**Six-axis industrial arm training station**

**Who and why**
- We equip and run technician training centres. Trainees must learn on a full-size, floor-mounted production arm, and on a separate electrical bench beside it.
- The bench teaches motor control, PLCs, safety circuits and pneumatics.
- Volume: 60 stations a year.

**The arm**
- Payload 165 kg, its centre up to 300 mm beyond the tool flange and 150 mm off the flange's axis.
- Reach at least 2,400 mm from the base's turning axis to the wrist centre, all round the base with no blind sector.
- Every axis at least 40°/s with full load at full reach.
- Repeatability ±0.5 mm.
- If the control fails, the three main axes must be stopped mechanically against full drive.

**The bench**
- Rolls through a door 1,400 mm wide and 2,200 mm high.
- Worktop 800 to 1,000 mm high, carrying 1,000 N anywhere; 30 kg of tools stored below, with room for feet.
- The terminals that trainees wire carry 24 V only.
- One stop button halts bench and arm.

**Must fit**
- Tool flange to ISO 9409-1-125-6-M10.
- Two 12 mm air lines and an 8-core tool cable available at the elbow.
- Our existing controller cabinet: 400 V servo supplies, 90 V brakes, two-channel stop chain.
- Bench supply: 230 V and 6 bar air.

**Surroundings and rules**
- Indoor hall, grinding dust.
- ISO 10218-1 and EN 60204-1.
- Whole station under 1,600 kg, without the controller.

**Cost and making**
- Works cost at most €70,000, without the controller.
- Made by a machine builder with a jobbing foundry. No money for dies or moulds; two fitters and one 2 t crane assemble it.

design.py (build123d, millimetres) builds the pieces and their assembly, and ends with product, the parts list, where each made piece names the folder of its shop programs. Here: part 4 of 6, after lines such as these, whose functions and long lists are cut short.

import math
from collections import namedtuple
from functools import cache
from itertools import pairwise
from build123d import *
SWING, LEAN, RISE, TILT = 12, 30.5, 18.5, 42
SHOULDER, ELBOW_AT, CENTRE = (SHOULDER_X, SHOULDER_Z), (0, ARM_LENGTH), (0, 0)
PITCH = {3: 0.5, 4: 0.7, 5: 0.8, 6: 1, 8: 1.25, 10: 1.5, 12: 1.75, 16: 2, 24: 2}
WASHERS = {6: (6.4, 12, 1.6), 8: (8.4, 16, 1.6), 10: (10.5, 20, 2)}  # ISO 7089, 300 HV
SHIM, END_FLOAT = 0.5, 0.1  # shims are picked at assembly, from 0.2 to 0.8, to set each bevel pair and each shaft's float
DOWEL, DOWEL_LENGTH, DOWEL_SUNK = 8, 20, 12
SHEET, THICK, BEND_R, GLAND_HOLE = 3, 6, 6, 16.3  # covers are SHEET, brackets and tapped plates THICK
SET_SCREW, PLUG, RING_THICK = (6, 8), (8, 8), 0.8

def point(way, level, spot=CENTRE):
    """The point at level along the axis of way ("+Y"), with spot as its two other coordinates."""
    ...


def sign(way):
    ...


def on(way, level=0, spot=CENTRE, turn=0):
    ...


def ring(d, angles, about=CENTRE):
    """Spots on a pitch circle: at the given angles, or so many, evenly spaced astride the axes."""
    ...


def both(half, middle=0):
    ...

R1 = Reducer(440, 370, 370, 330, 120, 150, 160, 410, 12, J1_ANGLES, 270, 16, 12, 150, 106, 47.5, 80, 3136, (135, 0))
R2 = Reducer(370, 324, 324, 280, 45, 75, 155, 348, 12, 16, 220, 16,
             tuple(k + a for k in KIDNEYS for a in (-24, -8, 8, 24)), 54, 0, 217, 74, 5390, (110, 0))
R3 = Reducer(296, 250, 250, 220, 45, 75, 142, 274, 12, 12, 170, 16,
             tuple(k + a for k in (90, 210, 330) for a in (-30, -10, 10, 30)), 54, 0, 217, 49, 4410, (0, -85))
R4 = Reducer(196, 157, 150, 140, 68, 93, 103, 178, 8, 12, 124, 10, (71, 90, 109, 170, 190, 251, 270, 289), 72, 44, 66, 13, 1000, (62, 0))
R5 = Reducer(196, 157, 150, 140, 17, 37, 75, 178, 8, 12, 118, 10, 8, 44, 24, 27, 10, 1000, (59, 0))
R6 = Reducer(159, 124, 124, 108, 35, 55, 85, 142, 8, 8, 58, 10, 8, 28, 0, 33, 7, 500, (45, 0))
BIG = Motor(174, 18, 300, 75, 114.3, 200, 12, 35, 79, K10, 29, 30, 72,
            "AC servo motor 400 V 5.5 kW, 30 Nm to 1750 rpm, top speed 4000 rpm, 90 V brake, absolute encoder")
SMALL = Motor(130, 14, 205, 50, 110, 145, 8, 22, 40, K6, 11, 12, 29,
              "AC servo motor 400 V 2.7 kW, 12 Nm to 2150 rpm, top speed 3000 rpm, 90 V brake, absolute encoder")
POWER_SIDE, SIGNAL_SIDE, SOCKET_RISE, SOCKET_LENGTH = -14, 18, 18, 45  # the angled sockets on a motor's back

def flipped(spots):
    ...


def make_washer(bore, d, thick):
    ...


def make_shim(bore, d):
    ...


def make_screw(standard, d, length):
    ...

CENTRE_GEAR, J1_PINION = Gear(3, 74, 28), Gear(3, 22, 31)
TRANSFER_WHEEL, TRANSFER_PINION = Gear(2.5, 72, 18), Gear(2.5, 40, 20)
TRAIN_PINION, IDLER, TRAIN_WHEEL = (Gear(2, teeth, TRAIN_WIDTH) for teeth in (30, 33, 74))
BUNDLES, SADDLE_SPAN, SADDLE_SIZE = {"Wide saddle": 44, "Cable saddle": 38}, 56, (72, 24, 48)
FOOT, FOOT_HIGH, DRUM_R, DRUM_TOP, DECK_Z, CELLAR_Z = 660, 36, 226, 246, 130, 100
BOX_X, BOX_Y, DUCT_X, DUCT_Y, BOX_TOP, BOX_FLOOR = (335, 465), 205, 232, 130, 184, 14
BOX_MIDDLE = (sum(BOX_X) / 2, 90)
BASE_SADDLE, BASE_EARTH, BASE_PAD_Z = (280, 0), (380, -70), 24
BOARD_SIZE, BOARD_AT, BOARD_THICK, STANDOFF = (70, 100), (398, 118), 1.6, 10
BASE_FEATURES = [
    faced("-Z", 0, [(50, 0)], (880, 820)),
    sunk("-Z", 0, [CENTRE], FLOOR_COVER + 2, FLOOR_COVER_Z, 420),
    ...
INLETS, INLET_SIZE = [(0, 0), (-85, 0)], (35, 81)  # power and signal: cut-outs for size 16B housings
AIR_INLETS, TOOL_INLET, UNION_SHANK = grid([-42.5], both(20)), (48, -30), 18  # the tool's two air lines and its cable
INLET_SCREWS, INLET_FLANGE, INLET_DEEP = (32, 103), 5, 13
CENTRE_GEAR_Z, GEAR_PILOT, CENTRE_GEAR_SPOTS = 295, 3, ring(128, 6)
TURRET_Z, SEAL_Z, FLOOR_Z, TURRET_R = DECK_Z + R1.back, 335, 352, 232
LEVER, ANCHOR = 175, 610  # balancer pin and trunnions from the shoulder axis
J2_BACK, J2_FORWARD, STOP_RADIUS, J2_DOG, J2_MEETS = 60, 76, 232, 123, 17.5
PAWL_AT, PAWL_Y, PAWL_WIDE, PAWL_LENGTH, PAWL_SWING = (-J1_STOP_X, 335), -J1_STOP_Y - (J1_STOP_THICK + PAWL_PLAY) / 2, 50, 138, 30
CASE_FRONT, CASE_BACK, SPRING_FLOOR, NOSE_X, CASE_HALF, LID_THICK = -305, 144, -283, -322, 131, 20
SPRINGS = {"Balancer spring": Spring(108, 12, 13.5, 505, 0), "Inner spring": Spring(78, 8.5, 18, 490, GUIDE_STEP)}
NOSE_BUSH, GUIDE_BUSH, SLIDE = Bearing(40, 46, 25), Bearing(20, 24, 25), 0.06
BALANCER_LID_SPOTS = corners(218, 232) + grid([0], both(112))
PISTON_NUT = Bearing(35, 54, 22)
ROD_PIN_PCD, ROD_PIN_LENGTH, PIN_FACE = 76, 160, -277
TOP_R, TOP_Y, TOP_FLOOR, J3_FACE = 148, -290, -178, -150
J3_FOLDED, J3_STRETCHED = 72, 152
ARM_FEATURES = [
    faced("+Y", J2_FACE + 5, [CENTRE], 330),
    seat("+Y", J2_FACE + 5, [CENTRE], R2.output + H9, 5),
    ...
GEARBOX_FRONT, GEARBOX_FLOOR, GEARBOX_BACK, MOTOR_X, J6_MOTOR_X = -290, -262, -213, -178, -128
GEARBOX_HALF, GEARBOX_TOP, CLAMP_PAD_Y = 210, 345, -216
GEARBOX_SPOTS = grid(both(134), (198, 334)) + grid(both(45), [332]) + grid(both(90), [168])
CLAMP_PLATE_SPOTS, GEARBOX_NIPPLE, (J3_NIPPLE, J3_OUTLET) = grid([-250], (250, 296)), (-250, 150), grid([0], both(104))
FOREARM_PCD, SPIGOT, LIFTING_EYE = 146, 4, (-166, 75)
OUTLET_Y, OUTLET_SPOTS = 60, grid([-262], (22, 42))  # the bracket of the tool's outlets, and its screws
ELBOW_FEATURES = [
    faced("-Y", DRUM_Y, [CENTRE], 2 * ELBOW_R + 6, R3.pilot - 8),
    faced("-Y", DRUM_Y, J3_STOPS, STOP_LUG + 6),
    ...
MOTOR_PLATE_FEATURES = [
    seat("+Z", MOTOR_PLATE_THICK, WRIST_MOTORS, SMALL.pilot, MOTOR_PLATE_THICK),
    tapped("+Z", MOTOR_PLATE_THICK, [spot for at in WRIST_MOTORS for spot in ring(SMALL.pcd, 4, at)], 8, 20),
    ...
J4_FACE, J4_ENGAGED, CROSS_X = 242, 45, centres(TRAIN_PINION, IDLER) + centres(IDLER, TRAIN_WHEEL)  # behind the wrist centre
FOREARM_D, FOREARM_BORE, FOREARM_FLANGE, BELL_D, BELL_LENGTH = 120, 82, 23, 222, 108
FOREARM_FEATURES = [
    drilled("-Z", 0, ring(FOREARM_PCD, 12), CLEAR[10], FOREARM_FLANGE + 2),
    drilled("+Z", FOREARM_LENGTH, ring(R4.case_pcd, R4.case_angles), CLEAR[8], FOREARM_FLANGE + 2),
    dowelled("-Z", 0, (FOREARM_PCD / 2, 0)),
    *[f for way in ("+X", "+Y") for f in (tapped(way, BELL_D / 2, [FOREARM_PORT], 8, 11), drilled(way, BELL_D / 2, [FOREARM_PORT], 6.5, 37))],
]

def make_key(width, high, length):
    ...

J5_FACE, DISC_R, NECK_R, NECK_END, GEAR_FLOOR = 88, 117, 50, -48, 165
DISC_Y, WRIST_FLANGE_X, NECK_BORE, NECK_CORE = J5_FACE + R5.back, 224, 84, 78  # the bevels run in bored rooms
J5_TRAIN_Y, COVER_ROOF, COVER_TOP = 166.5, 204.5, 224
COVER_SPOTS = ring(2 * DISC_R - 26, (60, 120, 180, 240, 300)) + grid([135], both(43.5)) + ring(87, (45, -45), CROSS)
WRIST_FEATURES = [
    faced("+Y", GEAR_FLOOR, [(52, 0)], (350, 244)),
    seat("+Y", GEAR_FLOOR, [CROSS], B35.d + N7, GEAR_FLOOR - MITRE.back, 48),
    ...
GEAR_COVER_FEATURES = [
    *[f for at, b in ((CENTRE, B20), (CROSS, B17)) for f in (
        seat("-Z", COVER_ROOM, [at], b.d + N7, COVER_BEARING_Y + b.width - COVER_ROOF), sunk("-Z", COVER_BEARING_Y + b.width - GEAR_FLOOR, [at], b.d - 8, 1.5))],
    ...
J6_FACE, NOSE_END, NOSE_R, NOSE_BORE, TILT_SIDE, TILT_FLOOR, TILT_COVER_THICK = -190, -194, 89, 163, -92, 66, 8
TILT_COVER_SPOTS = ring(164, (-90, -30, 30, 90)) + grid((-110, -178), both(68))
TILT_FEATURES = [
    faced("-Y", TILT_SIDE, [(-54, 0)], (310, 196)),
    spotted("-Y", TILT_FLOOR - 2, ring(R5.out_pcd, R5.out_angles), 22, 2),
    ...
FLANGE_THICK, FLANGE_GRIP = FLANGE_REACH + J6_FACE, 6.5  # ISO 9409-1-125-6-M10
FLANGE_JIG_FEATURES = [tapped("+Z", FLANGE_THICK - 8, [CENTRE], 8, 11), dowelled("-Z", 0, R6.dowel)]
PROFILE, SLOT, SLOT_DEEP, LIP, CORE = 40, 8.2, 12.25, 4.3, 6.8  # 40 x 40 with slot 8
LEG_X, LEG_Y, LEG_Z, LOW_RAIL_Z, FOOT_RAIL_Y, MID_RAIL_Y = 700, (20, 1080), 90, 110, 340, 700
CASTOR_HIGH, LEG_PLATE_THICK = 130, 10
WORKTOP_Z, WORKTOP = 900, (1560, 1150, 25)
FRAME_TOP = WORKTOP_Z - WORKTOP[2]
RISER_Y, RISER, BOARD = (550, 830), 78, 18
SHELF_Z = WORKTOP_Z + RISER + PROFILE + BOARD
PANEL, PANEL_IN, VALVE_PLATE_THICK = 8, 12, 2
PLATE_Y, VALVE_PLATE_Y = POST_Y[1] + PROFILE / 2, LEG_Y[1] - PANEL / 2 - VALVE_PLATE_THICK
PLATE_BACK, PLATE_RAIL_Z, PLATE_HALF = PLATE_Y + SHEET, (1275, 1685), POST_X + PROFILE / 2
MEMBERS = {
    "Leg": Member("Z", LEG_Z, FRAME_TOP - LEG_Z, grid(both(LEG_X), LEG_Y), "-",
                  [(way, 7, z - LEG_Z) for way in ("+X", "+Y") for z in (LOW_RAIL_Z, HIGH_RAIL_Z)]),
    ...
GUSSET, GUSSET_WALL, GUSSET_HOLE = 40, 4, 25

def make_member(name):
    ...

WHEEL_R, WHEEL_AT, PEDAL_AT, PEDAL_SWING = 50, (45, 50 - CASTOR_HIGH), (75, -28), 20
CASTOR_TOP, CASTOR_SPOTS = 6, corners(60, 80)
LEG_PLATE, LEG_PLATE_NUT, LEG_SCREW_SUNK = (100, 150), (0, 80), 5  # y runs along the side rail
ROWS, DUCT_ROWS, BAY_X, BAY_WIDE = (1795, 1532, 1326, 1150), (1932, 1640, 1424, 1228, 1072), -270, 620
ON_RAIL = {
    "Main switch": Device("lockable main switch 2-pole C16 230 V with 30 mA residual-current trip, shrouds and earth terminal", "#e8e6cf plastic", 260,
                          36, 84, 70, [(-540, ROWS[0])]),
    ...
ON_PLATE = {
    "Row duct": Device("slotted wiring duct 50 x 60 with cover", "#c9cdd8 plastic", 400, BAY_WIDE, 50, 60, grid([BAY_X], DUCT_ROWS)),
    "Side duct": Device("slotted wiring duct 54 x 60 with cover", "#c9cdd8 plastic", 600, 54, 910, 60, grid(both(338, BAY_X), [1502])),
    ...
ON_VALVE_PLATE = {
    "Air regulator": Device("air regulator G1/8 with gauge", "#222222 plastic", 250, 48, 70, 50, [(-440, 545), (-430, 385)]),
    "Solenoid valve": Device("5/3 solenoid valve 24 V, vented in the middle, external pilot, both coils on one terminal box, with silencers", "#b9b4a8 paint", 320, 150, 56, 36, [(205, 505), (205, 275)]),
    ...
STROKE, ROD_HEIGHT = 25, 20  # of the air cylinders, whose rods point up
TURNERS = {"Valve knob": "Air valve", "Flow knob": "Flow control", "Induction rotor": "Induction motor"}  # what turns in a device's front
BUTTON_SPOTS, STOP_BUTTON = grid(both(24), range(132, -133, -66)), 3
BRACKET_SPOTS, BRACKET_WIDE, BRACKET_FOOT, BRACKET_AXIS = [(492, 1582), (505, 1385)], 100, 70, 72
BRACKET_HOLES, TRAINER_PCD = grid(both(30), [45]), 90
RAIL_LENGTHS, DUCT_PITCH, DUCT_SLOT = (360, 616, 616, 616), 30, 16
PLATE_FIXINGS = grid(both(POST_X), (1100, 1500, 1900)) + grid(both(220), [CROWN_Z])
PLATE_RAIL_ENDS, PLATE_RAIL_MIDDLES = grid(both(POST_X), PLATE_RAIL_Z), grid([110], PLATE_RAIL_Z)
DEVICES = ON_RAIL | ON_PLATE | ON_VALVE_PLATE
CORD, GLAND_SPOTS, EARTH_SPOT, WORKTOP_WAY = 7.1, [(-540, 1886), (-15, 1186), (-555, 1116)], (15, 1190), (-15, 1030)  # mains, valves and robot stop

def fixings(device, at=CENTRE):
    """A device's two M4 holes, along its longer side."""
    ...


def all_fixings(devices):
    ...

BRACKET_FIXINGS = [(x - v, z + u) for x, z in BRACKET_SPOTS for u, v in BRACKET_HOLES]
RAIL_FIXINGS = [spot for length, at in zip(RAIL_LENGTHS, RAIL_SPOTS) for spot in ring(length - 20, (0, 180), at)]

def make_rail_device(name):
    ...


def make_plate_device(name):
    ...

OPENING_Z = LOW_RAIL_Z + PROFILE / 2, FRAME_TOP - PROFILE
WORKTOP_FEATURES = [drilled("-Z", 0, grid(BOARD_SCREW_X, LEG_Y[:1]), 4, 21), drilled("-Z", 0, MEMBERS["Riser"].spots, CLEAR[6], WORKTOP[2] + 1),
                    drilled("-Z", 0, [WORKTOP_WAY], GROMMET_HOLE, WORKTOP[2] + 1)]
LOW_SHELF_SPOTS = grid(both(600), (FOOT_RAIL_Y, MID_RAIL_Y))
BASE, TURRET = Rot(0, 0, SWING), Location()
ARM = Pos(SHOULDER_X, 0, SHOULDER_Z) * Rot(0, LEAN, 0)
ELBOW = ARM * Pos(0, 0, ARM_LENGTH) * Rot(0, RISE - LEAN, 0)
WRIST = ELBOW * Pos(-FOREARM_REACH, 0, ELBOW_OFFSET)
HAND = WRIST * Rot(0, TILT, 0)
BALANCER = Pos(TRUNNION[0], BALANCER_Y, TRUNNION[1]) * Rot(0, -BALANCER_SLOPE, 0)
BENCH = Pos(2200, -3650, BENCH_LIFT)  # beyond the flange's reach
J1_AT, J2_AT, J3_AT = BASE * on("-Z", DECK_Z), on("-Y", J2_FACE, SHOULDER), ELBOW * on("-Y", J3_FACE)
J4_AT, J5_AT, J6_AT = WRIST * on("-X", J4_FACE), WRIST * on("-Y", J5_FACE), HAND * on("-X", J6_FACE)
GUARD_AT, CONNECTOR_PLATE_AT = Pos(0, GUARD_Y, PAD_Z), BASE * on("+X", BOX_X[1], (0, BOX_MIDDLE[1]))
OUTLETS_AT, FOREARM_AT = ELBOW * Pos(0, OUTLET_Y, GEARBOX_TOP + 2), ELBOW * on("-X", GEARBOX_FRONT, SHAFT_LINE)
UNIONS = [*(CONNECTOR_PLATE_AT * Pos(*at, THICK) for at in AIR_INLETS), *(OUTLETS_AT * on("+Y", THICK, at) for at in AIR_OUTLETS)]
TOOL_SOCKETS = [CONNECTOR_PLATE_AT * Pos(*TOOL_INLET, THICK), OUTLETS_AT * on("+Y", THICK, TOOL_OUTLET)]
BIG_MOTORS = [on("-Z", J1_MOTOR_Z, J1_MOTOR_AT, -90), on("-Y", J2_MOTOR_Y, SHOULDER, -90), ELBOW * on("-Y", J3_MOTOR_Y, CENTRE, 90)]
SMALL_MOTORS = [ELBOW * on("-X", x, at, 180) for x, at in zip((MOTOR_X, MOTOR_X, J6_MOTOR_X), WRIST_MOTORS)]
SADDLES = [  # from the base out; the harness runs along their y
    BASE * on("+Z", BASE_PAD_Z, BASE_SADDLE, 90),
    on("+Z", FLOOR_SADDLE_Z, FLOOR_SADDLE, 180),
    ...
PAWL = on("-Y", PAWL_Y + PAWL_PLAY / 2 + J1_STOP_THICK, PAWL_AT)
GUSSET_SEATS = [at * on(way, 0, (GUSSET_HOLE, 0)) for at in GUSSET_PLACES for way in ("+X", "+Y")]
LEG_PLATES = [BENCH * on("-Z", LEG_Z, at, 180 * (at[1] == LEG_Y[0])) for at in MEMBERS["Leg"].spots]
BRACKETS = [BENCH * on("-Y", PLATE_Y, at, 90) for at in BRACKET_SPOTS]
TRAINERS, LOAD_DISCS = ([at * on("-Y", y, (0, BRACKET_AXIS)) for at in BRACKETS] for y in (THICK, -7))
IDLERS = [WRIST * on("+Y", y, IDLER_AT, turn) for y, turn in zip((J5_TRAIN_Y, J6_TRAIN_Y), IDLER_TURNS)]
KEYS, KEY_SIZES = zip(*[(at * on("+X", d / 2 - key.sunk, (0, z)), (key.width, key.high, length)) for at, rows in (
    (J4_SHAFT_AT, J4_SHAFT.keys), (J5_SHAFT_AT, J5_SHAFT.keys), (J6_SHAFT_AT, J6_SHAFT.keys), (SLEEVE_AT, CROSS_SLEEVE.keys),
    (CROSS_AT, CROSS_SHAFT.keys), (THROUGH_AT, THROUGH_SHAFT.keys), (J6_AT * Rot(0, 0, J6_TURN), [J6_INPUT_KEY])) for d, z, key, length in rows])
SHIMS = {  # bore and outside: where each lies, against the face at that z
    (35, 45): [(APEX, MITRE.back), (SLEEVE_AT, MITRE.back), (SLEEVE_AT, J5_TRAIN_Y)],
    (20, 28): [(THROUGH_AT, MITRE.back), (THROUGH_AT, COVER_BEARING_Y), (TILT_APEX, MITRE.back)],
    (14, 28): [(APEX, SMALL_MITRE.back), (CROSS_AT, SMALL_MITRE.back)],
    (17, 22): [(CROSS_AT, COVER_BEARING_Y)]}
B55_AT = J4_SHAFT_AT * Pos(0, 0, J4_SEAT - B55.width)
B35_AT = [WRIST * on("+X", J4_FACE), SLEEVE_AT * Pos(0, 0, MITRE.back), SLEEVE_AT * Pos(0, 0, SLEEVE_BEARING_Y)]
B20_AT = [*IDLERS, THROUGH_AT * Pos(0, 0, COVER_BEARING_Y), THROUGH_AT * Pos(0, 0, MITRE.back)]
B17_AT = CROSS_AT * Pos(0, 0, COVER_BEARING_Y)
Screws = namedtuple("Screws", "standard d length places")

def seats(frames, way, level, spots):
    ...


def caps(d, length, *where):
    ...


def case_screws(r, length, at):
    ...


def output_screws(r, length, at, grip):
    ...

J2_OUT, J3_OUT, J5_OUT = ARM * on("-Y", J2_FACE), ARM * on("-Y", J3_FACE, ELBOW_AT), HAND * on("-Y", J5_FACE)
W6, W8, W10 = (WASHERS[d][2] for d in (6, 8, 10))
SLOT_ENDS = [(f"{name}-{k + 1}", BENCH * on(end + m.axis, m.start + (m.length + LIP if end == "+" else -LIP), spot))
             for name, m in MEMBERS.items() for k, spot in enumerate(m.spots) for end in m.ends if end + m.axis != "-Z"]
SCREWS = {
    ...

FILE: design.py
    "Rod pin screw": caps(8, 20, ARM, "-Y", PIN_FACE - 8, ring(ROD_PIN_PCD, 3, (LEVER, 0))),
    "Balancer lid screw": caps(10, 40, BALANCER, "+X", CASE_BACK + LID_THICK, BALANCER_LID_SPOTS),
    "J3 case screw": case_screws(R3, 50, J3_AT),
    "J3 output screw": output_screws(R3, 50, J3_OUT, J3_FACE - TOP_FLOOR),
    "Motor plate screw": caps(8, 40, ELBOW, "+X", MOTOR_X - 9, GEARBOX_SPOTS),
    "Wrist motor screw": caps(8, 30, SMALL_MOTORS[:2], "-Z", -SMALL.flange, ring(SMALL.pcd, 4)),
    "J6 motor screw": caps(8, 80, SMALL_MOTORS[2:], "-Z", -SMALL.flange, ring(SMALL.pcd, 4)),
    "Clamp plate screw": caps(6, 16, ELBOW, "-Y", CLAMP_PAD_Y - THICK, CLAMP_PLATE_SPOTS),
    "Outlet screw": caps(6, 16, OUTLETS_AT, "+Z", THICK, OUTLET_SPOTS),
    "Forearm screw": caps(10, 40, FOREARM_AT, "+Z", FOREARM_FLANGE + W10, ring(FOREARM_PCD, 12)),
    "Bell screw": caps(8, 65, J4_AT, "-Z", -R4.back - FOREARM_FLANGE - W8, ring(R4.case_pcd, R4.case_angles)),
    "J4 output screw": output_screws(R4, 35, J4_AT, J4_FACE - WRIST_FLANGE_X + W10),
    "J5 case screw": case_screws(R5, 35, J5_AT),
    "J5 output screw": output_screws(R5, 40, J5_OUT, J5_FACE - TILT_FLOOR + W10),
    "Gear cover screw": caps(5, 70, WRIST, "+Y", COVER_TOP, COVER_SPOTS),
    "Tilt cover screw": caps(5, 12, HAND, "-Y", TILT_SIDE - TILT_COVER_THICK + 4, TILT_COVER_SPOTS),
    "J6 case screw": case_screws(R6, 35, J6_AT),
    "Flange screw": output_screws(R6, 20, J6_AT, FLANGE_GRIP),
    "Slot screw": Screws("ISO7380", 8, 20, [at for _, at in SLOT_ENDS]),
    "Leg plate screw": Screws("ISO7380", 8, 20, seats(LEG_PLATES, "+Z", LEG_PLATE_THICK - LEG_SCREW_SUNK, [CENTRE])),
    "Leg rail screw": caps(6, 20, LEG_PLATES, "+Z", LEG_PLATE_THICK, [LEG_PLATE_NUT]),
    "Castor screw": caps(8, 16, LEG_PLATES, "+Z", LEG_PLATE_THICK + CASTOR_TOP, CASTOR_SPOTS),
    "Gusset screw": caps(6, 14, GUSSET_SEATS, "+Z", GUSSET_WALL, [CENTRE]),
    "Riser screw": caps(6, 140, BENCH, "+Z", SHELF_Z - BOARD - SLOT_DEEP, MEMBERS["Riser"].spots),
    "Post screw": caps(8, 75, BENCH, "-Z", WORKTOP_Z + RISER, MEMBERS["Post"].spots),
    "Worktop screw": Screws("TAPPING", 5.5, 60, seats(BENCH, "-Z", FRAME_TOP - PROFILE, WORKTOP_FEATURES[0].spots)),
    "Low shelf screw": Screws("ISO7380", 6, 30, seats(BENCH, "+Z", OPENING_Z[0] + BOARD + W6, LOW_SHELF_SPOTS)),
    "Mounting plate screw": Screws("ISO4762", 6, 14, seats(BENCH, "+Y", PLATE_BACK, PLATE_FIXINGS) + seats(BENCH, "-Y", PLATE_Y, PLATE_RAIL_MIDDLES)),
    "Plate rail screw": caps(6, 40, BENCH, "+Y", PLATE_BACK + PROFILE - SLOT_DEEP, PLATE_RAIL_ENDS),
    "Device screw": caps(4, 8, BENCH, "+Y", PLATE_BACK, all_fixings(ON_PLATE) + BRACKET_FIXINGS),
    "Earth screw": caps(4, 12, BENCH, "+Y", PLATE_BACK, [EARTH_SPOT]),
    "Valve screw": caps(4, 16, BENCH, "+Y", LEG_Y[1] + PANEL / 2, all_fixings(ON_VALVE_PLATE)),
    "Rail screw": caps(4, 8, BENCH, "+Y", PLATE_BACK, RAIL_FIXINGS),
    "Trainer motor screw": caps(5, 14, BRACKETS, "-Y", 0, ring(TRAINER_PCD, 4, (0, BRACKET_AXIS))),
}


WASHERED = ("Forearm", "Bell", "J4 output", "J5 output", "Low shelf")  # screws on forearm and wrist, which then bear 205 MPa at most, or on board


def washers(name):
    s = SCREWS[f"{name} screw"]
    return [at * on("-Z") * make_washer(*WASHERS[s.d]) for at in s.places]


def shims(*size):
    return [at * Pos(0, 0, z - SHIM) * make_shim(*size) for at, z in SHIMS[size]]


def keys(*size):
    return [at * make_key(*size) for at, own in zip(KEYS, KEY_SIZES) if own == size]


def screws(name):
    return [at * make_screw(*SCREWS[name][:3]) for at in SCREWS[name].places]


def members(name):
    m = MEMBERS[name]
    return [at * make_member(name) for at in seats(BENCH, "+" + m.axis, m.start, m.spots)]


def device_places(name):
    return seats(BENCH, "-Y", VALVE_PLATE_Y if name in ON_VALVE_PLATE else PLATE_Y, DEVICES[name].spots)


def devices(name):
    return [at * (make_rail_device if name in ON_RAIL else make_plate_device)(name) for at in device_places(name)]


BUTTONS = seats(device_places("Button box"), "+Z", ON_PLATE["Button box"].d, BUTTON_SPOTS)


def spot_in(frame, *xyz):
    return [round(v, 4) for v in (frame * Pos(*xyz)).position]


def way_in(frame, way="+Z"):
    xyz = point(way, sign(way)) if isinstance(way, str) else way
    return [round(v, 7) for v in (frame * Pos(*xyz)).position - frame.position]


# ---------------------------------------------------------------- pieces
YELLOW, BLACK, WHITE = "#f5a50f paint", "#141414 paint", "#f4f3ee paint"
IRON, GEAR_STEEL, SHAFT_STEEL, MILD, ALLOY = "ductile iron", "case-hardening steel 16MnCr5", "alloy steel 42CrMo4", "mild steel S235", "aluminium 6061-T6"
CASTOR = "swivel castor 100 with brake and top plate 100 x 85, 250 kg"
REDUCERS = dict(zip(("J1", "J2", "J3", "J4", "J5", "J6"), (R1, R2, R3, R4, R5, R6)))


def made(material, finish, *names, **more):
    return {name: {"folder": name.lower().replace(" ", "_"), "material": material, "finish": finish, **more} for name in names}


def bought(name, finish, grams, material="steel", **more):
    return {"bought": name, "finish": finish, "material": material, "grams": grams, **more}


def threads(d, spots, start, end, male=False, pitch=None):
    return [{"male": male, "d": d, "pitch": pitch or PITCH[d], "from": [*at, start], "to": [*at, end]} for at in spots]


def reducer_pieces(axis, r):
    name, grams = f"{'hollow ' * bool(r.bore)}cycloidal reducer {r.d} x {r.length}, {r.ratio}:1, {r.torque} Nm", 1000 * r.kg
    top = DECK_Z - CENTRE_GEAR_Z - GEAR_PILOT
    case, output, drive = [], threads(r.out_screw, ring(r.out_pcd, r.out_angles), 0, -2 * r.out_screw), []
    if r is R1:
        case, output = threads(r.case_screw, flipped(ring(r.case_pcd, r.case_angles)), -r.back, -r.front), []
        drive = threads(8, CENTRE_GEAR_SPOTS, top, top + 18)
    return {f"{axis} reducer case": bought(name, "#8a4a14 paint" if r is R1 else YELLOW, round(0.29 * grams), threads=case),
            f"{axis} reducer output": bought(name, "blackened steel", round(0.657 * grams), threads=output),
            f"{axis} reducer input": bought(name, "steel", round(0.035 * grams), threads=drive),
            f"{axis} main bearing": bought(name, "chrome", round(0.009 * grams)),
            f"{axis} lip seal": bought(name, "black rubber", r.output // 22, "rubber NBR")}


def motor_pieces(kind, m, cap):
    return {f"{kind} motor": bought(m.name, BLACK, 620 * m.kg),
            f"{kind} rotor": bought(m.name, "steel", 250 * m.kg, threads=threads(m.screw, [CENTRE], m.reach, m.reach - 2.5 * m.screw)),
            f"{kind} brake": bought(m.name, "zinc steel", 110 * m.kg), f"{kind} encoder": bought(m.name, cap, 20 * m.kg, "PA6-GF30")}


PIECES = {
    **made(IRON, YELLOW, "Base", "Turret", "Lower arm", "Balancer case", "Elbow housing", "Wrist housing"),
    **made("aluminium A356", YELLOW, "Forearm", "Tilting body"),
    **made(ALLOY, YELLOW, "Bell", "Gear cover", "Tilt cover", "Neck cap"),
    **made(ALLOY, BLACK, "Motor plate", "Motor spacer", *BUNDLES),
    **made(MILD, YELLOW, "Box lid", "Connector plate", "Balancer lid"),
    **made(MILD, BLACK, "Hatch", "Floor cover", "Cable guard", "Clamp plate", "Outlet bracket"),
    **made("structural steel S355", BLACK, "J1 stop", "Stop pawl"),
    **made("structural steel S355", "blackened steel", "Piston", "Cable tube"),
    **made(SHAFT_STEEL, YELLOW, "Trunnion", "Rod pin"),
    **made("steel C45", "blackened steel", "Rod eye", "Coupling", "Pinion cap", "Wrist pinion cap"),
    **made(SHAFT_STEEL, "blackened steel", "Tool flange", "Stop", "Pawl pin"),
    **made(SHAFT_STEEL, "chrome", "Balancer rod"),
    **made(SHAFT_STEEL, "steel", "J4 shaft", "Cross sleeve", "Through shaft", "Idler pin", "Idler spacer"),
    **made("steel C45", "steel", "J5 shaft", "Cross shaft"),
    **made("hardened shaft steel", "steel", "J6 shaft", "Guide pin"),
    **made(GEAR_STEEL, "steel", "Centre gear", "J1 pinion", "J4 pinion", "J5 pinion", "J4 wheel", "J5 wheel", "J5 cross pinion", "J6 cross pinion",
           "Idler gear", "J5 side gear", "J6 side gear", "J5 bevel gear", "J6 bevel gear", "Tilt bevel gear"),
    **made("phosphor bronze", "bronze", "Pivot bush"),
    **made("TPU", "#c98a1e plastic", "Buffer"),
    **made("spring steel", "blackened steel", *SPRINGS),  # silicon-chrome wire, shot-peened and preset; 380 to 860 MPa over the whole stroke
    **made("acetal (POM)", "black plastic", "Cable liner", "Tube liner", "Spring guide"),
    **made("FR4", "green plastic", "Encoder board"),
    **made("aluminium 6063-T6", "aluminium", *MEMBERS),
    **made(ALLOY, "aluminium", "Load disc"),
    **made("MDF", WHITE, "Worktop", "Raised shelf", "Low shelf", "Side panel", "Back panel", "Upright panel", "Roof panel"),
    **made("steel DC01", "#9c9e9a paint", "Mounting plate"),
    **made("steel DC01", "#c4c6bc paint", "Valve plate"),
    **made(MILD, "#c4c6bc paint", "Motor bracket", "Leg plate"),
    **{name: piece for axis, r in REDUCERS.items() for name, piece in reducer_pieces(axis, r).items()},
    **motor_pieces("Main", BIG, "#c8321e plastic"),
    **motor_pieces("Wrist", SMALL, "black plastic"),
    **{f"Bearing 6003 {part}": {"bought": "BEARING 6003"} for part in ("inner", "outer")},
    **{f"Bearing {size} {part}": bought(f"ball bearing {size}-2RS C3", "steel", grams)  # both rings are pressed
       for size, grams in ((6004, 34), (6007, 78), (6011, 195)) for part in ("inner", "outer")},
    "Needle bearing": bought("needle bearing HK1712", "steel", 12),
    "Large needle bearing": bought("needle bearing HK3512", "steel", 27),
    "Tube seal": bought("shaft seal DIN 3760 100x120x12", "black rubber", 60, "rubber NBR"),
    "Shaft seal": bought("shaft seal DIN 3760 55x90x10", "black rubber", 55, "rubber NBR"),
    **{f"Key {w}x{h}x{length}": bought(f"parallel key DIN 6885-{1 if w == h else 3} A {w}x{h}x{length}", "steel", round(w * h * length / 140, 1))
       for w, h, length in KEY_SIZES},
    **{f"Shim {bore}x{d}": bought(f"shim washer {bore}x{d}x{SHIM}", "steel", round((d * d - bore * bore) / 325, 1)) for bore, d in SHIMS},
    **{f"{name} washer": {"bought": f"ISO7089 M{SCREWS[name + ' screw'].d}"} for name in WASHERED},
    **{name: bought(f"circlip DIN 471 {d}x1.5", "blackened steel", 4, "spring steel", flexible=True) for name, d in (("Circlip", 34), ("Bearing circlip", 35))},
    **{name: bought("oil-filled sintered bronze bush ISO 2795 {}x{}x{}".format(*b), "bronze", grams, "sintered bronze")
       for name, b, grams in (("Nose bush", NOSE_BUSH, 68), ("Guide bush", GUIDE_BUSH, 23))},
    "Dowel": {"bought": f"ISO2338 {DOWEL}x{DOWEL_LENGTH}"},
    "Diamond pin": bought(f"diamond locating pin {DOWEL}x{DOWEL_LENGTH}, hardened, shank m6, head e8", "steel", 6.5),
    "Set screw": {"bought": "ISO4026 M{}x{}".format(*SET_SCREW)},
    "Thrust bearing": bought("needle thrust bearing AXK1730 with two washers AS1730", "steel", 12),
    "Large thrust bearing": bought("needle thrust bearing AXK2035 with two washers AS2035", "steel", 15),
    "Piston nut": bought("locknut KMT 7 M35x1.5 with locking pins", "steel", 190, threads=threads(35, [CENTRE], 0, PISTON_NUT.width, pitch=1.5)),
    "Grease plug": bought("screw plug M8 with sealing patch", "zinc steel", 2.5, threads=threads(PLUG[0], [CENTRE], 0, -PLUG[1], True)),
    "Grease nipple": bought("grease nipple DIN 71412 M8", "zinc steel", 6, threads=threads(8, [CENTRE], 0, -6, True)),
    "Standoff": bought("hexagon spacer M3 x 10, male-female", "brass", 2, "brass",
                       threads=threads(3, [CENTRE], 0, -6, True) + threads(3, [CENTRE], STANDOFF, 3)),
    "Inlet": bought("heavy-duty connector, bulkhead housing 16B with 40-pin crimp insert 500 V 16 A", "grey paint", 260, "aluminium"),
    "Air union": bought("self-sealing push-in bulkhead union 12, M16x1.5", "chrome", 38, "brass", threads=threads(16, [CENTRE], 0, -UNION_SHANK, True, 1.5)),
    "Tool socket": bought("panel connector M12 8-pin 30 V 2 A, M16x1.5", "chrome", 30, "brass", threads=threads(16, [CENTRE], 0, -UNION_SHANK, True, 1.5)),
    "Union nut": bought("brass locknut M16x1.5", "chrome", 5, "brass", threads=threads(16, [CENTRE], 0, 5, pitch=1.5)),
    "Battery box": bought("battery box with four 1.5 V AA cells, 6 V", "black plastic", 190, "ABS"),
    "Corner bracket": bought("corner bracket 40 x 40 for slot 8", "#55534e paint", 60, "zinc"),
    "Slot nut": bought("slot nut 8 M6", "zinc steel", 6, threads=threads(6, [CENTRE], -LIP, -LIP - 5)),
    "Castor": bought(CASTOR, "zinc steel", 450),
    "Castor fork": bought(CASTOR, "zinc steel", 750),
    "Castor wheel": bought(CASTOR, "#8c8c88 plastic", 280, "PA6"),
    "Castor pedal": bought(CASTOR, "zinc steel", 100),
    "Cable gland": {"bought": "GLAND M16"},
    "Gland nut": bought("locknut M16x1.5", "grey plastic", 1, "PA6", threads=threads(16, [CENTRE], 0, 4, pitch=1.5)),
    **{name: bought(f"toothed lock washer DIN 6798 A M{d}", "zinc steel", 0.3) for name, d in (("Toothed washer", 4), ("Base toothed washer", 5))},
    "Grommet": bought("push-in cable grommet 13 for a hole of 16", "grey rubber", 1, "rubber EPDM"),
    **{name: {"bought": "ISO4032 M4"} for name in ("Earth nut", "Rail nut")},
    "Short device rail": bought("DIN rail TH 35-7.5, 360 long", "zinc steel", 125),
    "Device rail": bought("DIN rail TH 35-7.5, 616 long", "zinc steel", 210),
    **{name: bought(v.bought, v.finish, v.grams, "PC V0") for name, v in ON_RAIL.items()},
    **{name: bought(v.bought, v.finish, v.grams, "PC V0" if "plastic" in v.finish else "aluminium", threads=threads(4, fixings(v), 0, 8))
       for name, v in (ON_PLATE | ON_VALVE_PLATE).items()},
    **{name: bought(DEVICES[TURNERS[name]].bought, "black plastic", 10, "PA6") for name in ("Valve knob", "Flow knob")},
    "Induction rotor": bought(ON_PLATE["Induction motor"].bought, "steel", 70),
    "Cylinder rod": bought(DEVICES["Air cylinder"].bought, "chrome", 55),
    "Touch glass": bought(ON_PLATE["Touch screen"].bought, "#2e2f38 plastic", 180, "glass"),
    "Meter display": bought(ON_PLATE["Meter"].bought, "#e4e6e4 plastic", 15, "glass"),
    "Push button": bought(ON_PLATE["Button box"].bought, "#12694f plastic", 35, "PC"),
    "Stop button": bought(ON_PLATE["Button box"].bought, "#a3161c plastic", 50, "PC"),
    **{name + part: piece for name, unit, finish, grams in (("Trainer servo", "servo motor 230 V 400 W", BLACK, 1900),
                                                            ("Trainer gear motor", "gear motor 24 V 40 W", "#d2d2d2 paint", 3000))
       for part, piece in (("", bought(unit, finish, grams, threads=threads(5, ring(TRAINER_PCD, 4), 0, -12))), (" shaft", bought(unit, "steel", 200)))},
    **{name: {"bought": f"{s.standard} {'' if s.standard == 'TAPPING' else 'M'}{s.d}x{s.length}"} for name, s in SCREWS.items()},
}


def some(name, *numbers):
    return [f"{name}-{k}" for k in numbers]


def span(name, first, last):
    return some(name, *range(first, last + 1))


def every(*names):
    """All copies of screws, profiles and devices; the one copy of anything else."""
    tables = {**{n: s.places for n, s in SCREWS.items()}, **{n: v.spots for n, v in (MEMBERS | DEVICES).items()}}
    return [copy for name in names for copy in span(name, 1, len(tables.get(name, [0])))]


def case_of(axis):
    return every(f"{axis} reducer case", f"{axis} lip seal") + some(f"{axis} main bearing", 1, 2)


def reducer(axis):
    return case_of(axis) + every(f"{axis} reducer output", f"{axis} reducer input")


def stator(kind, k):
    return [f"{kind} {part}-{k}" for part in ("motor", "brake", "encoder")]


def motor(kind, k):
    return stator(kind, k) + [f"{kind} rotor-{k}"]


def key_copies(*numbers):
    """The keys, counted along the drive from the J4 shaft's rear end."""
    return ["Key {}x{}x{}-{}".format(*KEY_SIZES[k - 1], KEY_SIZES[:k].count(KEY_SIZES[k - 1])) for k in numbers]


def washers_of(name):
    return span(f"{name} washer", 1, len(SCREWS[f"{name} screw"].places))


def stop_parts(*numbers):
    return [copy for name in ("Stop", "Buffer", "Stop screw") for copy in some(name, *numbers)]


def rings(size, k):
    return [f"Bearing {size} inner-{k}", f"Bearing {size} outer-{k}"]


# The holes of dowels and diamond pins are held to a close position: closer on the mill than in the drill jig
PIN_HOLES = {0.04: {"Elbow housing": ELBOW_FEATURES, "Motor plate": MOTOR_PLATE_FEATURES, "Wrist housing": WRIST_FEATURES,
                    "Gear cover": GEAR_COVER_FEATURES, "Tilting body": TILT_FEATURES},
             0.1: {"Base": BASE_FEATURES, "Lower arm": ARM_FEATURES, "Forearm": FOREARM_FEATURES, "Tool flange": FLANGE_JIG_FEATURES}}
TOLERANCES = {name: {"features": [{"at": list(point(f.way, f.level - sign(f.way) * f.depth / 2, spot)), "d": DOWEL, "size": "H7", "position": zone}
                                  for f in features if (f.kind, f.size) == ("ream", DOWEL) for spot in f.spots]}
              for zone, pieces in PIN_HOLES.items() for name, features in pieces.items()}


# ---------------------------------------------------------------- what moves
CASTORS = [BENCH * on("+Z", LEG_Z - LEG_PLATE_THICK, at, 180 * (at[0] > 0)) for at in MEMBERS["Leg"].spots]
KNOBS = {f"{name.lower()} {k}": (f"{name}-{k}", f"{TURNERS[name]}-{k}", at)
         for name in ("Valve knob", "Flow knob") for k, at in enumerate(device_places(TURNERS[name]), 1)}
BODIES = {
    "base": ["Base-1"],  # with the bench, which stands apart on its castors
    "turret": [*every("Turret", "Turret screw", "Tube seal", "Cable guard", "Guard screw", "J2 case screw", "Trunnion screw", "Pawl pin"),
               *case_of("J1"), *case_of("J2"), *stator("Main", 1), *stator("Main", 2), *span("Main motor screw", 1, 8), *some("Trunnion", 1, 2),
               *stop_parts(1, 2), *span("Grease nipple", 1, 4), "Wide saddle-2", "Cable saddle-1", *some("Saddle screw", 3, 4),
               *some("Short saddle screw", 1, 2), *some("Grease plug", 1, 2)],
    "pawl": ["Stop pawl-1"],
    "centre gear": every("Centre gear", "Centre gear screw", "J1 reducer input"),
    "J1 rotor": every("Main rotor", "J1 pinion", "Pinion cap", "Pinion screw"),
    "J2 rotor": ["Main rotor-2", "J2 reducer input-1"],
    "lower arm": [*every("Lower arm", "J2 reducer output", "J2 output screw", "J3 reducer output", "J3 output screw",
                         "Rod pin", "Rod pin screw", "Cable liner"), *some("Diamond pin", 4, 5),
                  "Hatch-3", *span("Hatch screw", 9, 12), *some("Cable saddle", 2, 3), *span("Saddle screw", 5, 8), "Grease nipple-8", "Grease plug-7"],
    "balancer": [*every("Balancer case", "Balancer lid", "Balancer lid screw", "Guide pin", "Nose bush"), *some("Pivot bush", 1, 2),
                 *span("Balancer spring", 1, 4), *span("Inner spring", 1, 4), *span("Spring guide", 1, 4), *some("Grease plug", 10, 11)],
    "balancer rod": [*every("Balancer rod", "Rod eye", "Piston", "Piston nut", "Guide bush"), *some("Pivot bush", 3, 4), *span("Spring guide", 5, 8)],
    "J3 rotor": ["Main rotor-3", "J3 reducer input-1"],
    "forearm": [*every("Elbow housing", "Forearm", "Bell", "Motor plate", "Motor spacer", "Clamp plate", "J3 case screw", "Motor plate screw",
                       "Wrist motor screw", "J6 motor screw", "Clamp plate screw", "Forearm screw", "Bell screw", "Bearing 6011 outer",
                       "Shaft seal", "Outlet bracket", "Outlet screw"), *washers_of("Forearm"), *washers_of("Bell"),
                *case_of("J3"), *case_of("J4"), *stator("Main", 3), *stator("Wrist", 1), *stator("Wrist", 2), *stator("Wrist", 3),
                *span("Main motor screw", 9, 12), *stop_parts(3, 4), *some("Grease nipple", 5, 6, 9), "Dowel-1", *some("Diamond pin", 1, 9),
                *some("Air union", 3, 4), "Tool socket-2", *some("Union nut", 3, 4, 6),
                *some("Cable saddle", 4, 5), *some("Saddle screw", 9, 10), *some("Short saddle screw", 3, 4), *some("Grease plug", 3, 4, 8)],
    "J4 rotor": ["Wrist rotor-1", "J4 pinion-1", "Wrist pinion cap-1", "Wrist pinion screw-1"],
    "J5 rotor": ["Wrist rotor-2", "J5 pinion-1", "Wrist pinion cap-2", "Wrist pinion screw-2"],
    "J4 shaft": [*every("J4 shaft", "J4 wheel", "J4 reducer input", "Bearing 6011 inner", "Large needle bearing"), *key_copies(1, 2)],
    "J5 shaft": [*every("J5 shaft", "J5 wheel", "Circlip", "Bearing circlip", "J5 bevel gear", "Bearing 6007 inner", "Shim 35x45"),
                 *some("Needle bearing", 1, 3), *key_copies(3, 4), "Set screw-1"],
    "J6 shaft": [*every("J6 shaft", "Coupling", "J6 bevel gear", "Shim 14x28"), "Wrist rotor-3", *key_copies(5, 6), *some("Thrust bearing", 1, 2), "Set screw-2"],
    "wrist": [*every("Wrist housing", "J4 reducer output", "J4 output screw", "Neck cap", "Gear cover", "Gear cover screw", "Idler pin", "J5 case screw",
                     "Bearing 6003 outer"), *washers_of("J4 output"),
              *case_of("J5"), *span("Bearing 6007 outer", 1, 3), *some("Bearing 6004 inner", 1, 2), "Bearing 6004 outer-3",
              *some("Idler spacer", 1, 2), "Dowel-2", *some("Diamond pin", 2, 6), *some("Grease nipple", 7, 10), *some("Grease plug", 5, 9)],
    "cross sleeve": ["Cross sleeve-1", "J5 bevel gear-2", "J5 cross pinion-1", "Needle bearing-2", *some("Bearing 6007 inner", 2, 3), *key_copies(7, 8),
                     *some("Shim 35x45", 2, 3)],
    "cross shaft": [*every("Cross shaft", "J6 cross pinion", "Bearing 6003 inner", "Large thrust bearing", "Shim 17x22"), "J6 bevel gear-2", "Shim 14x28-2",
                    *key_copies(9, 10)],
    "J5 idler": ["Idler gear-1", "Bearing 6004 outer-1"],
    "J6 idler": ["Idler gear-2", "Bearing 6004 outer-2"],
    "J5 input": ["J5 reducer input-1", "J5 side gear-1"],
    "through shaft": ["Through shaft-1", "J6 side gear-1", "Tilt bevel gear-1", *some("Bearing 6004 inner", 3, 4), *key_copies(11, 12), *some("Shim 20x28", 1, 2)],
    "tilting body": [*every("Tilting body", "Tilt cover", "Tilt cover screw", "J5 reducer output", "J5 output screw", "J6 case screw"), *case_of("J6"),
                     *washers_of("J5 output"), "Bearing 6004 outer-4", "Diamond pin-7", "Grease nipple-11"],
    "J6 input": ["J6 reducer input-1", "Tilt bevel gear-2", "Shim 20x28-3", *key_copies(13)],
    "flange": [*every("Tool flange", "J6 reducer output", "Flange screw"), "Grease plug-6", "Diamond pin-8"],
    "servo disc": ["Trainer servo shaft-1", "Load disc-1", "Set screw-3"],
    "gear motor disc": ["Trainer gear motor shaft-1", "Load disc-2", "Set screw-4"],
    "induction rotor": ["Induction rotor-1"],
    **{f"cylinder {k}": [f"Cylinder rod-{k}"] for k in (1, 2)},
    **{body: [knob] for body, (knob, _, _) in KNOBS.items()},
    **{f"{part} {k}": [f"Castor {part}-{k}"] for k in range(1, 5) for part in ("fork", "wheel", "pedal")},
}
PRESSED = {  # each copy, and what is pressed onto or into it
    "Base-1": ["Diamond pin-3"], "Cable tube-1": ["Tube liner-1"], "Turret-1": ["Tube seal-1", "Pawl pin-1"],
    "Lower arm-1": some("Diamond pin", 4, 5), **{f"Stop-{k}": [f"Buffer-{k}"] for k in range(1, 5)},
    "Balancer case-1": ["Nose bush-1", *some("Pivot bush", 1, 2), *span("Spring guide", 1, 4)], "Piston-1": span("Spring guide", 5, 8),
    "Rod eye-1": some("Pivot bush", 3, 4), "Balancer rod-1": ["Guide bush-1"], "Balancer lid-1": ["Guide pin-1"],
    "Elbow housing-1": ["Bearing 6011 outer-1", "Dowel-1", *some("Diamond pin", 1, 9)], "Forearm-1": ["Shaft seal-1"],
    "J4 shaft-1": ["J4 wheel-1", "Bearing 6011 inner-1", "Large needle bearing-1"],
    "J5 shaft-1": ["J5 bevel gear-1", "Bearing 6007 inner-1", *some("Needle bearing", 1, 3)],
    "J6 shaft-1": ["J6 bevel gear-1"], "J4 reducer output-1": ["Bearing 6007 outer-1"],
    "Wrist housing-1": ["Neck cap-1", "Idler pin-1", "Dowel-2", *some("Diamond pin", 2, 6), *some("Bearing 6007 outer", 2, 3)],
    "Cross sleeve-1": ["J5 bevel gear-2", "J5 cross pinion-1", "Needle bearing-2", *some("Bearing 6007 inner", 2, 3)],
    "Cross shaft-1": ["J6 bevel gear-2", "J6 cross pinion-1", "Bearing 6003 inner-1"],
    "Idler pin-1": some("Bearing 6004 inner", 1, 2), "Idler gear-1": ["Bearing 6004 outer-1"], "Idler gear-2": ["Bearing 6004 outer-2"],
    "Gear cover-1": ["Bearing 6003 outer-1", "Bearing 6004 outer-3"], "J5 reducer input-1": ["J5 side gear-1"],
    "Through shaft-1": ["J6 side gear-1", "Tilt bevel gear-1", *some("Bearing 6004 inner", 3, 4)],
    "Tilting body-1": ["Bearing 6004 outer-4", "Diamond pin-7"], "J6 reducer input-1": ["Tilt bevel gear-2"], "Tool flange-1": ["Diamond pin-8"],
    "Worktop-1": some("Grommet", 1, 2), "Back panel-1": ["Grommet-3"],
}
RAILS = ["Short device rail-1", *span("Device rail", 1, 3)]
JOINS = [*([part, host, "press"] for host, parts in PRESSED.items() for part in parts),
         ["Touch glass-1", "Touch screen-1", "glue"], ["Meter display-1", "Meter-1", "glue"],  # as these units are sold
         *([f"{name}-{k + 1}", RAILS[ROWS.index(z)], "snap"] for name, v in ON_RAIL.items() for k, (_, z) in enumerate(v.spots))]


def hinge(name, parent, frame, way="+Z", moves=None, travel=None):
    return {"name": name, "type": "hinge", "on": parent, "moves": moves or name, "at": spot_in(frame, 0, 0, 0), "axis": way_in(frame, way),
            **({"range": travel} if travel else {})}

JOINTS = [
    hinge("J1", "base", J1_AT, "-Z", "turret", both(180, SWING)),
    hinge("J2", "turret", J2_AT, "+Z", "lower arm", (LEAN - J2_BACK, LEAN + J2_FORWARD)),
    hinge("J3", "lower arm", J3_AT, "-Z", "forearm", (LEAN - RISE - J3_FOLDED, LEAN - RISE + J3_STRETCHED)),
    hinge("J4", "forearm", J4_AT, "+Z", "wrist", both(360)),
    hinge("J5", "wrist", J5_AT, "-Z", "tilting body", both(125, -TILT)),
    hinge("J6", "tilting body", J6_AT, "+Z", "flange", both(360)),
    hinge("pawl", "turret", PAWL, travel=both(PAWL_SWING)),
    hinge("balancer", "turret", BALANCER, "+Y"),
    {"name": "balancer rod", "type": "slide", "on": "balancer", "moves": "balancer rod", "at": spot_in(BALANCER, NOSE_X, 0, 0), "axis": way_in(BALANCER, "-X")},
    hinge("centre gear", "turret", Pos(0, 0, TURRET_Z)),
    hinge("J1 rotor", "turret", BIG_MOTORS[0], "-Z"),
    hinge("J2 rotor", "turret", BIG_MOTORS[1]),
    hinge("J3 rotor", "forearm", BIG_MOTORS[2]),
    hinge("J4 rotor", "forearm", SMALL_MOTORS[0]),
    hinge("J5 rotor", "forearm", SMALL_MOTORS[1]),
    hinge("J4 shaft", "forearm", B55_AT),
    hinge("J5 shaft", "wrist", J4_AT),  # its rear end runs in the J4 shaft
    hinge("J6 shaft", "wrist", SMALL_MOTORS[2]),  # it runs in its motor and in the J5 shaft; its angle is counted from the wrist
    hinge("cross sleeve", "wrist", B35_AT[1]),
    hinge("cross shaft", "wrist", B17_AT),
    hinge("J5 idler", "wrist", IDLERS[0]),
    hinge("J6 idler", "wrist", IDLERS[1]),
    hinge("J5 input", "wrist", J5_AT, "-Z"),
    hinge("through shaft", "tilting body", B20_AT[3]),  # its other bearing is in the wrist's cover
    hinge("J6 input", "tilting body", J6_AT),
    hinge("servo disc", "base", TRAINERS[0]),
    hinge("gear motor disc", "base", TRAINERS[1]),
    hinge("induction rotor", "base", device_places("Induction motor")[0] * Pos(0, 0, ON_PLATE["Induction motor"].d)),
    *[hinge(f"cylinder {k}", "base", at * Pos(0, 0, ROD_HEIGHT), "+Y", travel=(0, STROKE)) | {"type": "slide"} for k, at in enumerate(device_places("Air cylinder"), 1)],
    *[hinge(body, "base", at * Pos(0, 0, ON_VALVE_PLATE["Air valve"].d)) | {"holds_by": [knob, unit]} for body, (knob, unit, at) in KNOBS.items()],
    *[joint for k, at in enumerate(CASTORS, 1) for joint in (
        hinge(f"fork {k}", "base", at), hinge(f"wheel {k}", f"fork {k}", at * on("+Y", 0, WHEEL_AT)),
        hinge(f"pedal {k}", f"fork {k}", at * on("+Y", 0, PEDAL_AT), travel=(0, PEDAL_SWING)) | {"holds_by": [f"Castor pedal-{k}", f"Castor fork-{k}"]})],
]
END_STOPS = [{"joint": f"cylinder {k}", "at": at, "between": [f"Cylinder rod-{k}", f"Air cylinder-{k}"]} for k in (1, 2) for at in (0, STROKE)]


def couple(follows, drive, ratio, follower, driver):
    return {"follows": follows, "drive": drive, "ratio": ratio, "between": [follower, driver]}


def reduced(follows, axis, way=1):
    return couple(follows, axis, way * REDUCERS[axis].ratio, f"{axis} reducer input-1", f"{axis} reducer output-1") | {"unit": True}


J1_STAGE = CENTRE_GEAR.teeth / J1_PINION.teeth
TRANSFER_STAGE, TRAIN_STAGE = TRANSFER_WHEEL.teeth / TRANSFER_PINION.teeth, TRAIN_WHEEL.teeth / TRAIN_PINION.teeth
# The J5 and J6 trains pass through the axes before them, so the controller adds cross terms: against the forearm,
# the J5 motor turns 119.88 J5 and 1.8 J4, and the J6 motor 81.4 J6, 2.467 J5 and 1 J4. The couples hold the first term of each
COUPLES = [
    reduced("centre gear", "J1", -1),
    couple("J1 rotor", "centre gear", -J1_STAGE, "J1 pinion-1", "Centre gear-1"),
    reduced("J2 rotor", "J2"),
    reduced("J3 rotor", "J3"),
    reduced("J4 shaft", "J4"),
    couple("J4 rotor", "J4 shaft", -TRANSFER_STAGE, "J4 pinion-1", "J4 wheel-1"),
    reduced("J5 input", "J5"),
    couple("J5 idler", "J5 input", -TRAIN_WHEEL.teeth / IDLER.teeth, "Idler gear-1", "J5 side gear-1"),
    couple("cross sleeve", "J5 idler", -IDLER.teeth / TRAIN_PINION.teeth, "J5 cross pinion-1", "Idler gear-1"),
    couple("J5 shaft", "cross sleeve", 1, "J5 bevel gear-1", "J5 bevel gear-2"),
    couple("J5 rotor", "J5 shaft", -TRANSFER_STAGE, "J5 pinion-1", "J5 wheel-1"),
    reduced("J6 input", "J6"),
    couple("through shaft", "J6 input", -1, "Tilt bevel gear-1", "Tilt bevel gear-2"),
    couple("J6 idler", "through shaft", -TRAIN_WHEEL.teeth / IDLER.teeth, "Idler gear-2", "J6 side gear-1"),
    couple("cross shaft", "J6 idler", -IDLER.teeth / TRAIN_PINION.teeth, "J6 cross pinion-1", "Idler gear-2"),
    couple("J6 shaft", "cross shaft", 1, "J6 bevel gear-1", "J6 bevel gear-2"),
]
EFFICIENCY = 0.85


def drive(axis, kind, k, stages=1.0, rpm=3000, **more):
    """What the motor gives through its gearing, or what the reducer bears if that is less; the speed is the top speed, at less than rated torque."""
    r, m = REDUCERS[axis], {"Main": BIG, "Wrist": SMALL}[kind]
    gain = r.ratio * stages * EFFICIENCY
    return {"joint": axis, "by": [f"{kind} motor-{k}", f"{kind} rotor-{k}"], "rated": round(min(m.rated * gain, r.torque)),
            "peak": round(min(m.peak * gain, 2.5 * r.torque)), "speed": int(6 * rpm / r.ratio / stages), "brake": True, **more}


def bench_drive(joint, fixed, rated, peak, speed):
    return {"joint": joint, "by": [fixed, BODIES[joint][0]], "rated": rated, "peak": peak, "speed": speed}


DRIVES = [
    drive("J1", "Main", 1, J1_STAGE), drive("J2", "Main", 2, rpm=4000), drive("J3", "Main", 3, rpm=4000), drive("J4", "Wrist", 1, TRANSFER_STAGE),
    drive("J5", "Wrist", 2, TRANSFER_STAGE * TRAIN_STAGE, **{"with": "J4"}),
    drive("J6", "Wrist", 3, TRAIN_STAGE, **{"with": "J4"}),  # and with J5
    bench_drive("servo disc", "Trainer servo-1", 1.27, 3.8, 18000), bench_drive("gear motor disc", "Trainer gear motor-1", 2.5, 5, 600),
    bench_drive("induction rotor", "Induction motor-1", 1.2, 2.6, 8400),
    *[bench_drive(f"cylinder {k}", f"Air cylinder-{k}", 120, 185, 300) for k in (1, 2)]]  # at 6 bar


# ---------------------------------------------------------------- wiring
ENCODER_AMPS, FERRULE = 0.1, 5
SADDLE_COPIES = span("Wide saddle", 1, 2) + span("Cable saddle", 1, 5)


def encoder_nets(k):
    return ["+5V", "GND", "VBAT", f"RD{k}+", f"RD{k}-", "SCREEN"]


SIGNAL_NETS = ["+5V_IN", "GND", "+5V_IN", "GND", *(net for k in range(1, 7) for net in encoder_nets(k)[3:5]), "BAT_SENSE", "SCREEN"]
SIGNAL_COLOURS, POWER_COLOURS = ("red", "black", "orange", "white", "blue", "grey"), ("brown", "black", "grey", "green-yellow")
TOOL_CORES = {"+24V_T": "white", "0V_T": "brown", "RO1": "green", "RO2": "yellow", "RI1": "grey", "RI2": "pink", "RI3": "blue", "RI4": "red"}
MOTORS = [(f"{kind} motor-{k + 1}", m, at) for kind, m, places in (("Main", BIG, BIG_MOTORS), ("Wrist", SMALL, SMALL_MOTORS)) for k, at in enumerate(places)]


def led(frame, *points):
    return [spot_in(frame, *xyz) for xyz in points]


def inlet_end(k):
    return {"on": "Connector plate-1", "drawn": f"Inlet-{k}", "by": "heavy-duty 40", "amps": 16, "keyed": "coding pins",
            "at": spot_in(CONNECTOR_PLATE_AT, *INLETS[k - 1], THICK - INLET_DEEP), "out": way_in(CONNECTOR_PLATE_AT, "-Z")}


def socket_end(k, side, plug):
    copy, m, at = MOTORS[k - 1]
    return {"on": copy, "by": plug, "at": spot_in(at, side, m.square / 2 + SOCKET_RISE, SOCKET_LENGTH - m.body), "out": way_in(at), "keyed": f"coded for J{k}"}


def motor_cables(k):
    amps = 11 if k <= 3 else 9.6
    cores = [*((f"{phase}{k}", colour, amps) for phase, colour in zip("UVW", POWER_COLOURS)), ("PE", POWER_COLOURS[3], 0),
             (f"BRAKE{k}+", "red 0.5 mm2", 0.4), (f"BRAKE{k}-", "white 0.5 mm2", 0.4)]
    return [{"kind": "4x2.5+2x0.5 torsion robot cable", "from": "power inlet", "to": f"motor {k}",
             "cores": [[net, str(6 * k - 6 + pin), str(pin), colour, load] for pin, (net, colour, load) in enumerate(cores, 1)]},
            {"kind": "6x0.25 screened robot cable, twisted pairs", "d": 5.8, "from": f"board {k}", "to": f"encoder {k}",
             "cores": [[net, str(pin), str(pin), colour, ENCODER_AMPS] for pin, (net, colour) in enumerate(zip(encoder_nets(k), SIGNAL_COLOURS), 1)]}]


def sleeved(*via):
    return {"via": list(via), "cover": "grey sleeve"}


# The arm's controller stands in a cabinet of its own; its three cables plug into the base.
#   power inlet:  six servo amplifiers, 400 V: motors 1 to 3, 11 A, motors 4 to 6, 9.6 A; six brake outputs, 90 V DC 0.4 A; earth to each motor and the base
#   signal inlet: 5 V 0.6 A for the encoders, fused on the encoder board; six data pairs; the battery's voltage
#   tool socket:  24 V 1.5 A, fused in the controller, and six signals, straight through to the socket on the elbow
#   battery box:  6 V, under 1 mA, fused on the encoder board, for the encoders' turn counts
ARM_HARNESSES = [
    {"name": "Arm", "after": "Connector plate screw-1",
     "ends": {"power inlet": inlet_end(1),
              "earth": {"on": "Base earth screw-1", "by": "ring M5", "at": spot_in(BASE, *BASE_EARTH, BASE_PAD_Z), "out": way_in(BASE, "+Y"), "row": [0, 0, 1]},
              **{name: {"on": f"Air union-{k}", "by": "fitting", "at": spot_in(at, 0, 0, -UNION_SHANK), "out": way_in(at, "-Z")}
                 for k, (name, at) in enumerate(zip(("air 1", "air 2", "tool air 1", "tool air 2"), UNIONS), 1)},
              **{name: {"on": host, "drawn": f"Tool socket-{k}", "by": "M12 8", "at": spot_in(at, 0, 0, -UNION_SHANK), "out": way_in(at, "-Z")}
                 for k, (name, host, at) in enumerate(zip(("tool inlet", "tool outlet"), every("Connector plate", "Outlet bracket"), TOOL_SOCKETS), 1)},
              **{f"board {k}": {"board": "Encoder board-1", "ref": f"J{k}", "keyed": f"marked J{k}"} for k in range(1, 7)},
              **{f"motor {k}": socket_end(k, POWER_SIDE, "M23 6") for k in range(1, 7)},
              **{f"encoder {k}": socket_end(k, SIGNAL_SIDE, "M12 8") for k in range(1, 7)}},
     "holds": {**{f"saddle {k}": {"by": copy, "at": spot_in(at, 0, 0, BUNDLES[copy[:-2]] / 2), "along": way_in(at, "+Y")}
                  for k, (copy, at) in enumerate(zip(SADDLE_COPIES, SADDLES), 1)},
               "box": {"at": spot_in(BASE, 385, 45, 105), "along": way_in(BASE, (-0.5, -0.7, -0.5))},
               "turret": {"at": [150, 20, 400], "along": [0, 1, 0]},
               "shoulder": {"at": [-120, 260, 520], "along": [-0.5, 0, 0.87]},
               "elbow": {"at": spot_in(ELBOW, -250, 240, 250), "along": way_in(ELBOW, "-Z")}},
     "runs": [
         ["power inlet", 195, "saddle 1"], ["box", 145, "saddle 1"], ["air 1", 192, "saddle 1"], ["air 2", 205, "saddle 1"],
         ["power inlet", 150, "earth"], ["tool inlet", 192, "saddle 1"], ["saddle 7", 154, "tool air 1"], ["saddle 7", 160, "tool air 2"],
         ["saddle 7", 145, "tool outlet"],
         *[[f"board {k}", length, "box"] for k, length in enumerate((90, 110, 120, 100, 110, 125), 1)],
         # through J1 the cables lie loose, so that they wind round each other, and rise on along the axis into a free bow
         ["saddle 1", 1090, *led(BASE, (110, 0, 35), (10, 0, 70), (0, 0, 160)),
          *led(TURRET, (0, 0, 340), (0, 12, 470), (-25, -15, 545), (-62, -85, 530), (-80, -125, 450)), "saddle 2"],
         sleeved("saddle 2", 555, *led(TURRET, (-60, -285, 395), (60, -270, 380), (140, -170, 380), (150, -60, 400)), "turret"),
         ["turret", 280, *led(TURRET, (125, 110, 470)), "motor 1"], ["turret", 330, *led(TURRET, (125, 140, 470)), "encoder 1"],
         ["turret", 550, *led(TURRET, (140, 200, 380), (20, 280, 390)), "shoulder"],
         ["shoulder", 270, *led(TURRET, (-190, 225, 650)), "motor 2"], ["shoulder", 230, *led(TURRET, (-185, 255, 625)), "encoder 2"],
         sleeved("saddle 2", 165, "saddle 3"),
         sleeved("saddle 3", 650, *led(TURRET, (-270, -345, 580), (-310, -350, 690), (-265, -335, 820)), "saddle 4"),
         {"via": ["saddle 4", 660, *led(ARM, (-40, -255, 650)), "saddle 5"], "cover": "ties"},
         sleeved("saddle 5", 480, *led(ELBOW, (0, -280, -10), (-40, -320, 100), (-115, -285, 190)), "saddle 6"),
         sleeved("saddle 6", 270, *led(ELBOW, (-240, -220, 365)), "saddle 7"),
         ["saddle 7", 425, *led(ELBOW, (-270, 100, 375), (-255, 215, 345)), "elbow"],
         ["elbow", 395, *led(ELBOW, (-190, 180, 60), (-125, 165, -5)), "motor 3"], ["elbow", 350, *led(ELBOW, (-185, 205, 90), (-125, 195, 30)), "encoder 3"],
         *[["saddle 7", length, f"{part} {k}"] for part, lengths in (("motor", (330, 225, 290)), ("encoder", (320, 255, 305)))
           for k, length in enumerate(lengths, 4)]],
     "wires": [["PE", "power inlet.37", "earth.1", "2.5 mm2 green-yellow"]],
     "cables": [*(cable for k in range(1, 7) for cable in motor_cables(k)),
                *({"kind": "grey PU hose", "d": 12, "from": f"air {k}", "to": f"tool air {k}"} for k in (1, 2)),
                {"kind": "8x0.25 robot cable", "from": "tool inlet", "to": "tool outlet",
                 "cores": [[net, str(pin), str(pin), colour, 1.5 if pin <= 2 else 0.1] for pin, (net, colour) in enumerate(TOOL_CORES.items(), 1)]}]},
    {"name": "Signal inlet", "after": "Connector plate screw-1",
     "ends": {"inlet": inlet_end(2), "board": {"board": "Encoder board-1", "ref": "J7"}},
     "runs": [{"via": ["inlet", 300, *led(BASE, (410, -60, 130), (410, 40, 140)), "board"], "cover": "twisted"}],
     "wires": [[net, f"inlet.{pin}", f"board.{pin}", f"AWG24 {SIGNAL_COLOURS[(pin + 1) % 2 + 3 * (pin > 4)]}", 0.3 * (pin <= 4)]
               for pin, net in enumerate(SIGNAL_NETS, 1)]},
    {"name": "Battery", "after": "Battery screw-1",
     "ends": {"cells": {"on": "Battery box-1", "by": "lead", "at": spot_in(BASE, BOX_MIDDLE[0], -BOX_Y, BOX_MIDDLE[1]), "out": way_in(BASE, "+Y")},
              "board": {"board": "Encoder board-1", "ref": "J8"}},
     "runs": [{"via": ["cells", 500, *led(BASE, (400, -160, 95), (425, -80, 160), (425, 120, 150)), "board"], "cover": "twisted"}],
     "wires": [["BAT", "cells.1", "board.1", "AWG24 red", 0.01], ["GND", "cells.2", "board.2", "AWG24 black", 0.01]]},
]


def device_end(copy, way, spot=(0, 25), by="ferrule"):
    """A terminal or port on that face of a device."""
    name, k = copy.rsplit("-", 1)
    v, at = DEVICES[name], device_places(name)[int(k) - 1]
    level = sign(way) * {"X": v.w / 2, "Y": v.h / 2, "Z": v.d}[way[1]]
    return {"on": copy, "by": by, "at": spot_in(at, *point(way, level, spot)), "out": way_in(at, way), "row": way_in(at, "+Y" if way[1] == "X" else "+X")}


def along_points(*points, saved=0):
    """Free length and inner points of a way; saved is what its ends and rounded corners take off."""
    return [round(sum(math.dist(a, b) for a, b in pairwise(points)) - saved), *points[1:-1]]


def slung(places, start, end, reach=60, enters=1):
    """A run in a free bow between two ends or holds; reach is how far it keeps their directions."""
    (a, u), (b, v) = ((Vector(p["at"]), way * Vector(p.get("out") or p["along"])) for p, way in ((places[start], 1), (places[end], enters)))
    bow = Edge.make_bezier(a, a + reach * u, b + reach * v, b)
    return [start, round(bow.length), *[[round(c, 1) for c in bow.position_at(t)] for t in (0.25, 0.5, 0.75)], end]


Landing = namedtuple("Landing", "end pins x row depth")


def landing(nets, copy, side, place, depth=22):
    """Where nets land on a device's top (1) or bottom (-1), and their way into the nearest duct. The place is an x; on the strip it is a group,
    and each net takes the way that STRIP_WAYS gives it there."""
    name, k = copy.rsplit("-", 1)
    v, face = DEVICES[name], "+Y" if side > 0 else "-Y"
    middle, z = v.spots[int(k) - 1]
    row = min((row for row in DUCT_ROWS if side * (row - z) > 0), key=lambda row: abs(row - z))
    if copy != STRIP:
        return Landing(device_end(copy, face, (place - middle, depth)), [str(n + 1) for n in range(len(nets))], place, row, depth)
    ways = STRIP_WAYS[place]
    start = GROUP * list(STRIP_WAYS).index(place) + next(n for n in range(GROUP) if ways[n:n + len(nets)] == tuple(nets))
    spots = {str(n + 1): (WAY_PITCH * (n + 0.5) - v.w / 2, depth) for n in range(start, start + len(nets))}
    end = device_end(copy, face, (WAY_PITCH * (start + len(nets) / 2) - v.w / 2, depth))
    slot = middle - v.w / 2 + DUCT_PITCH * (start // GROUP + 0.5)
    return Landing(end | {"pins": {pin: device_end(copy, face, spot)["at"] for pin, spot in spots.items()}}, list(spots), slot, row, depth)
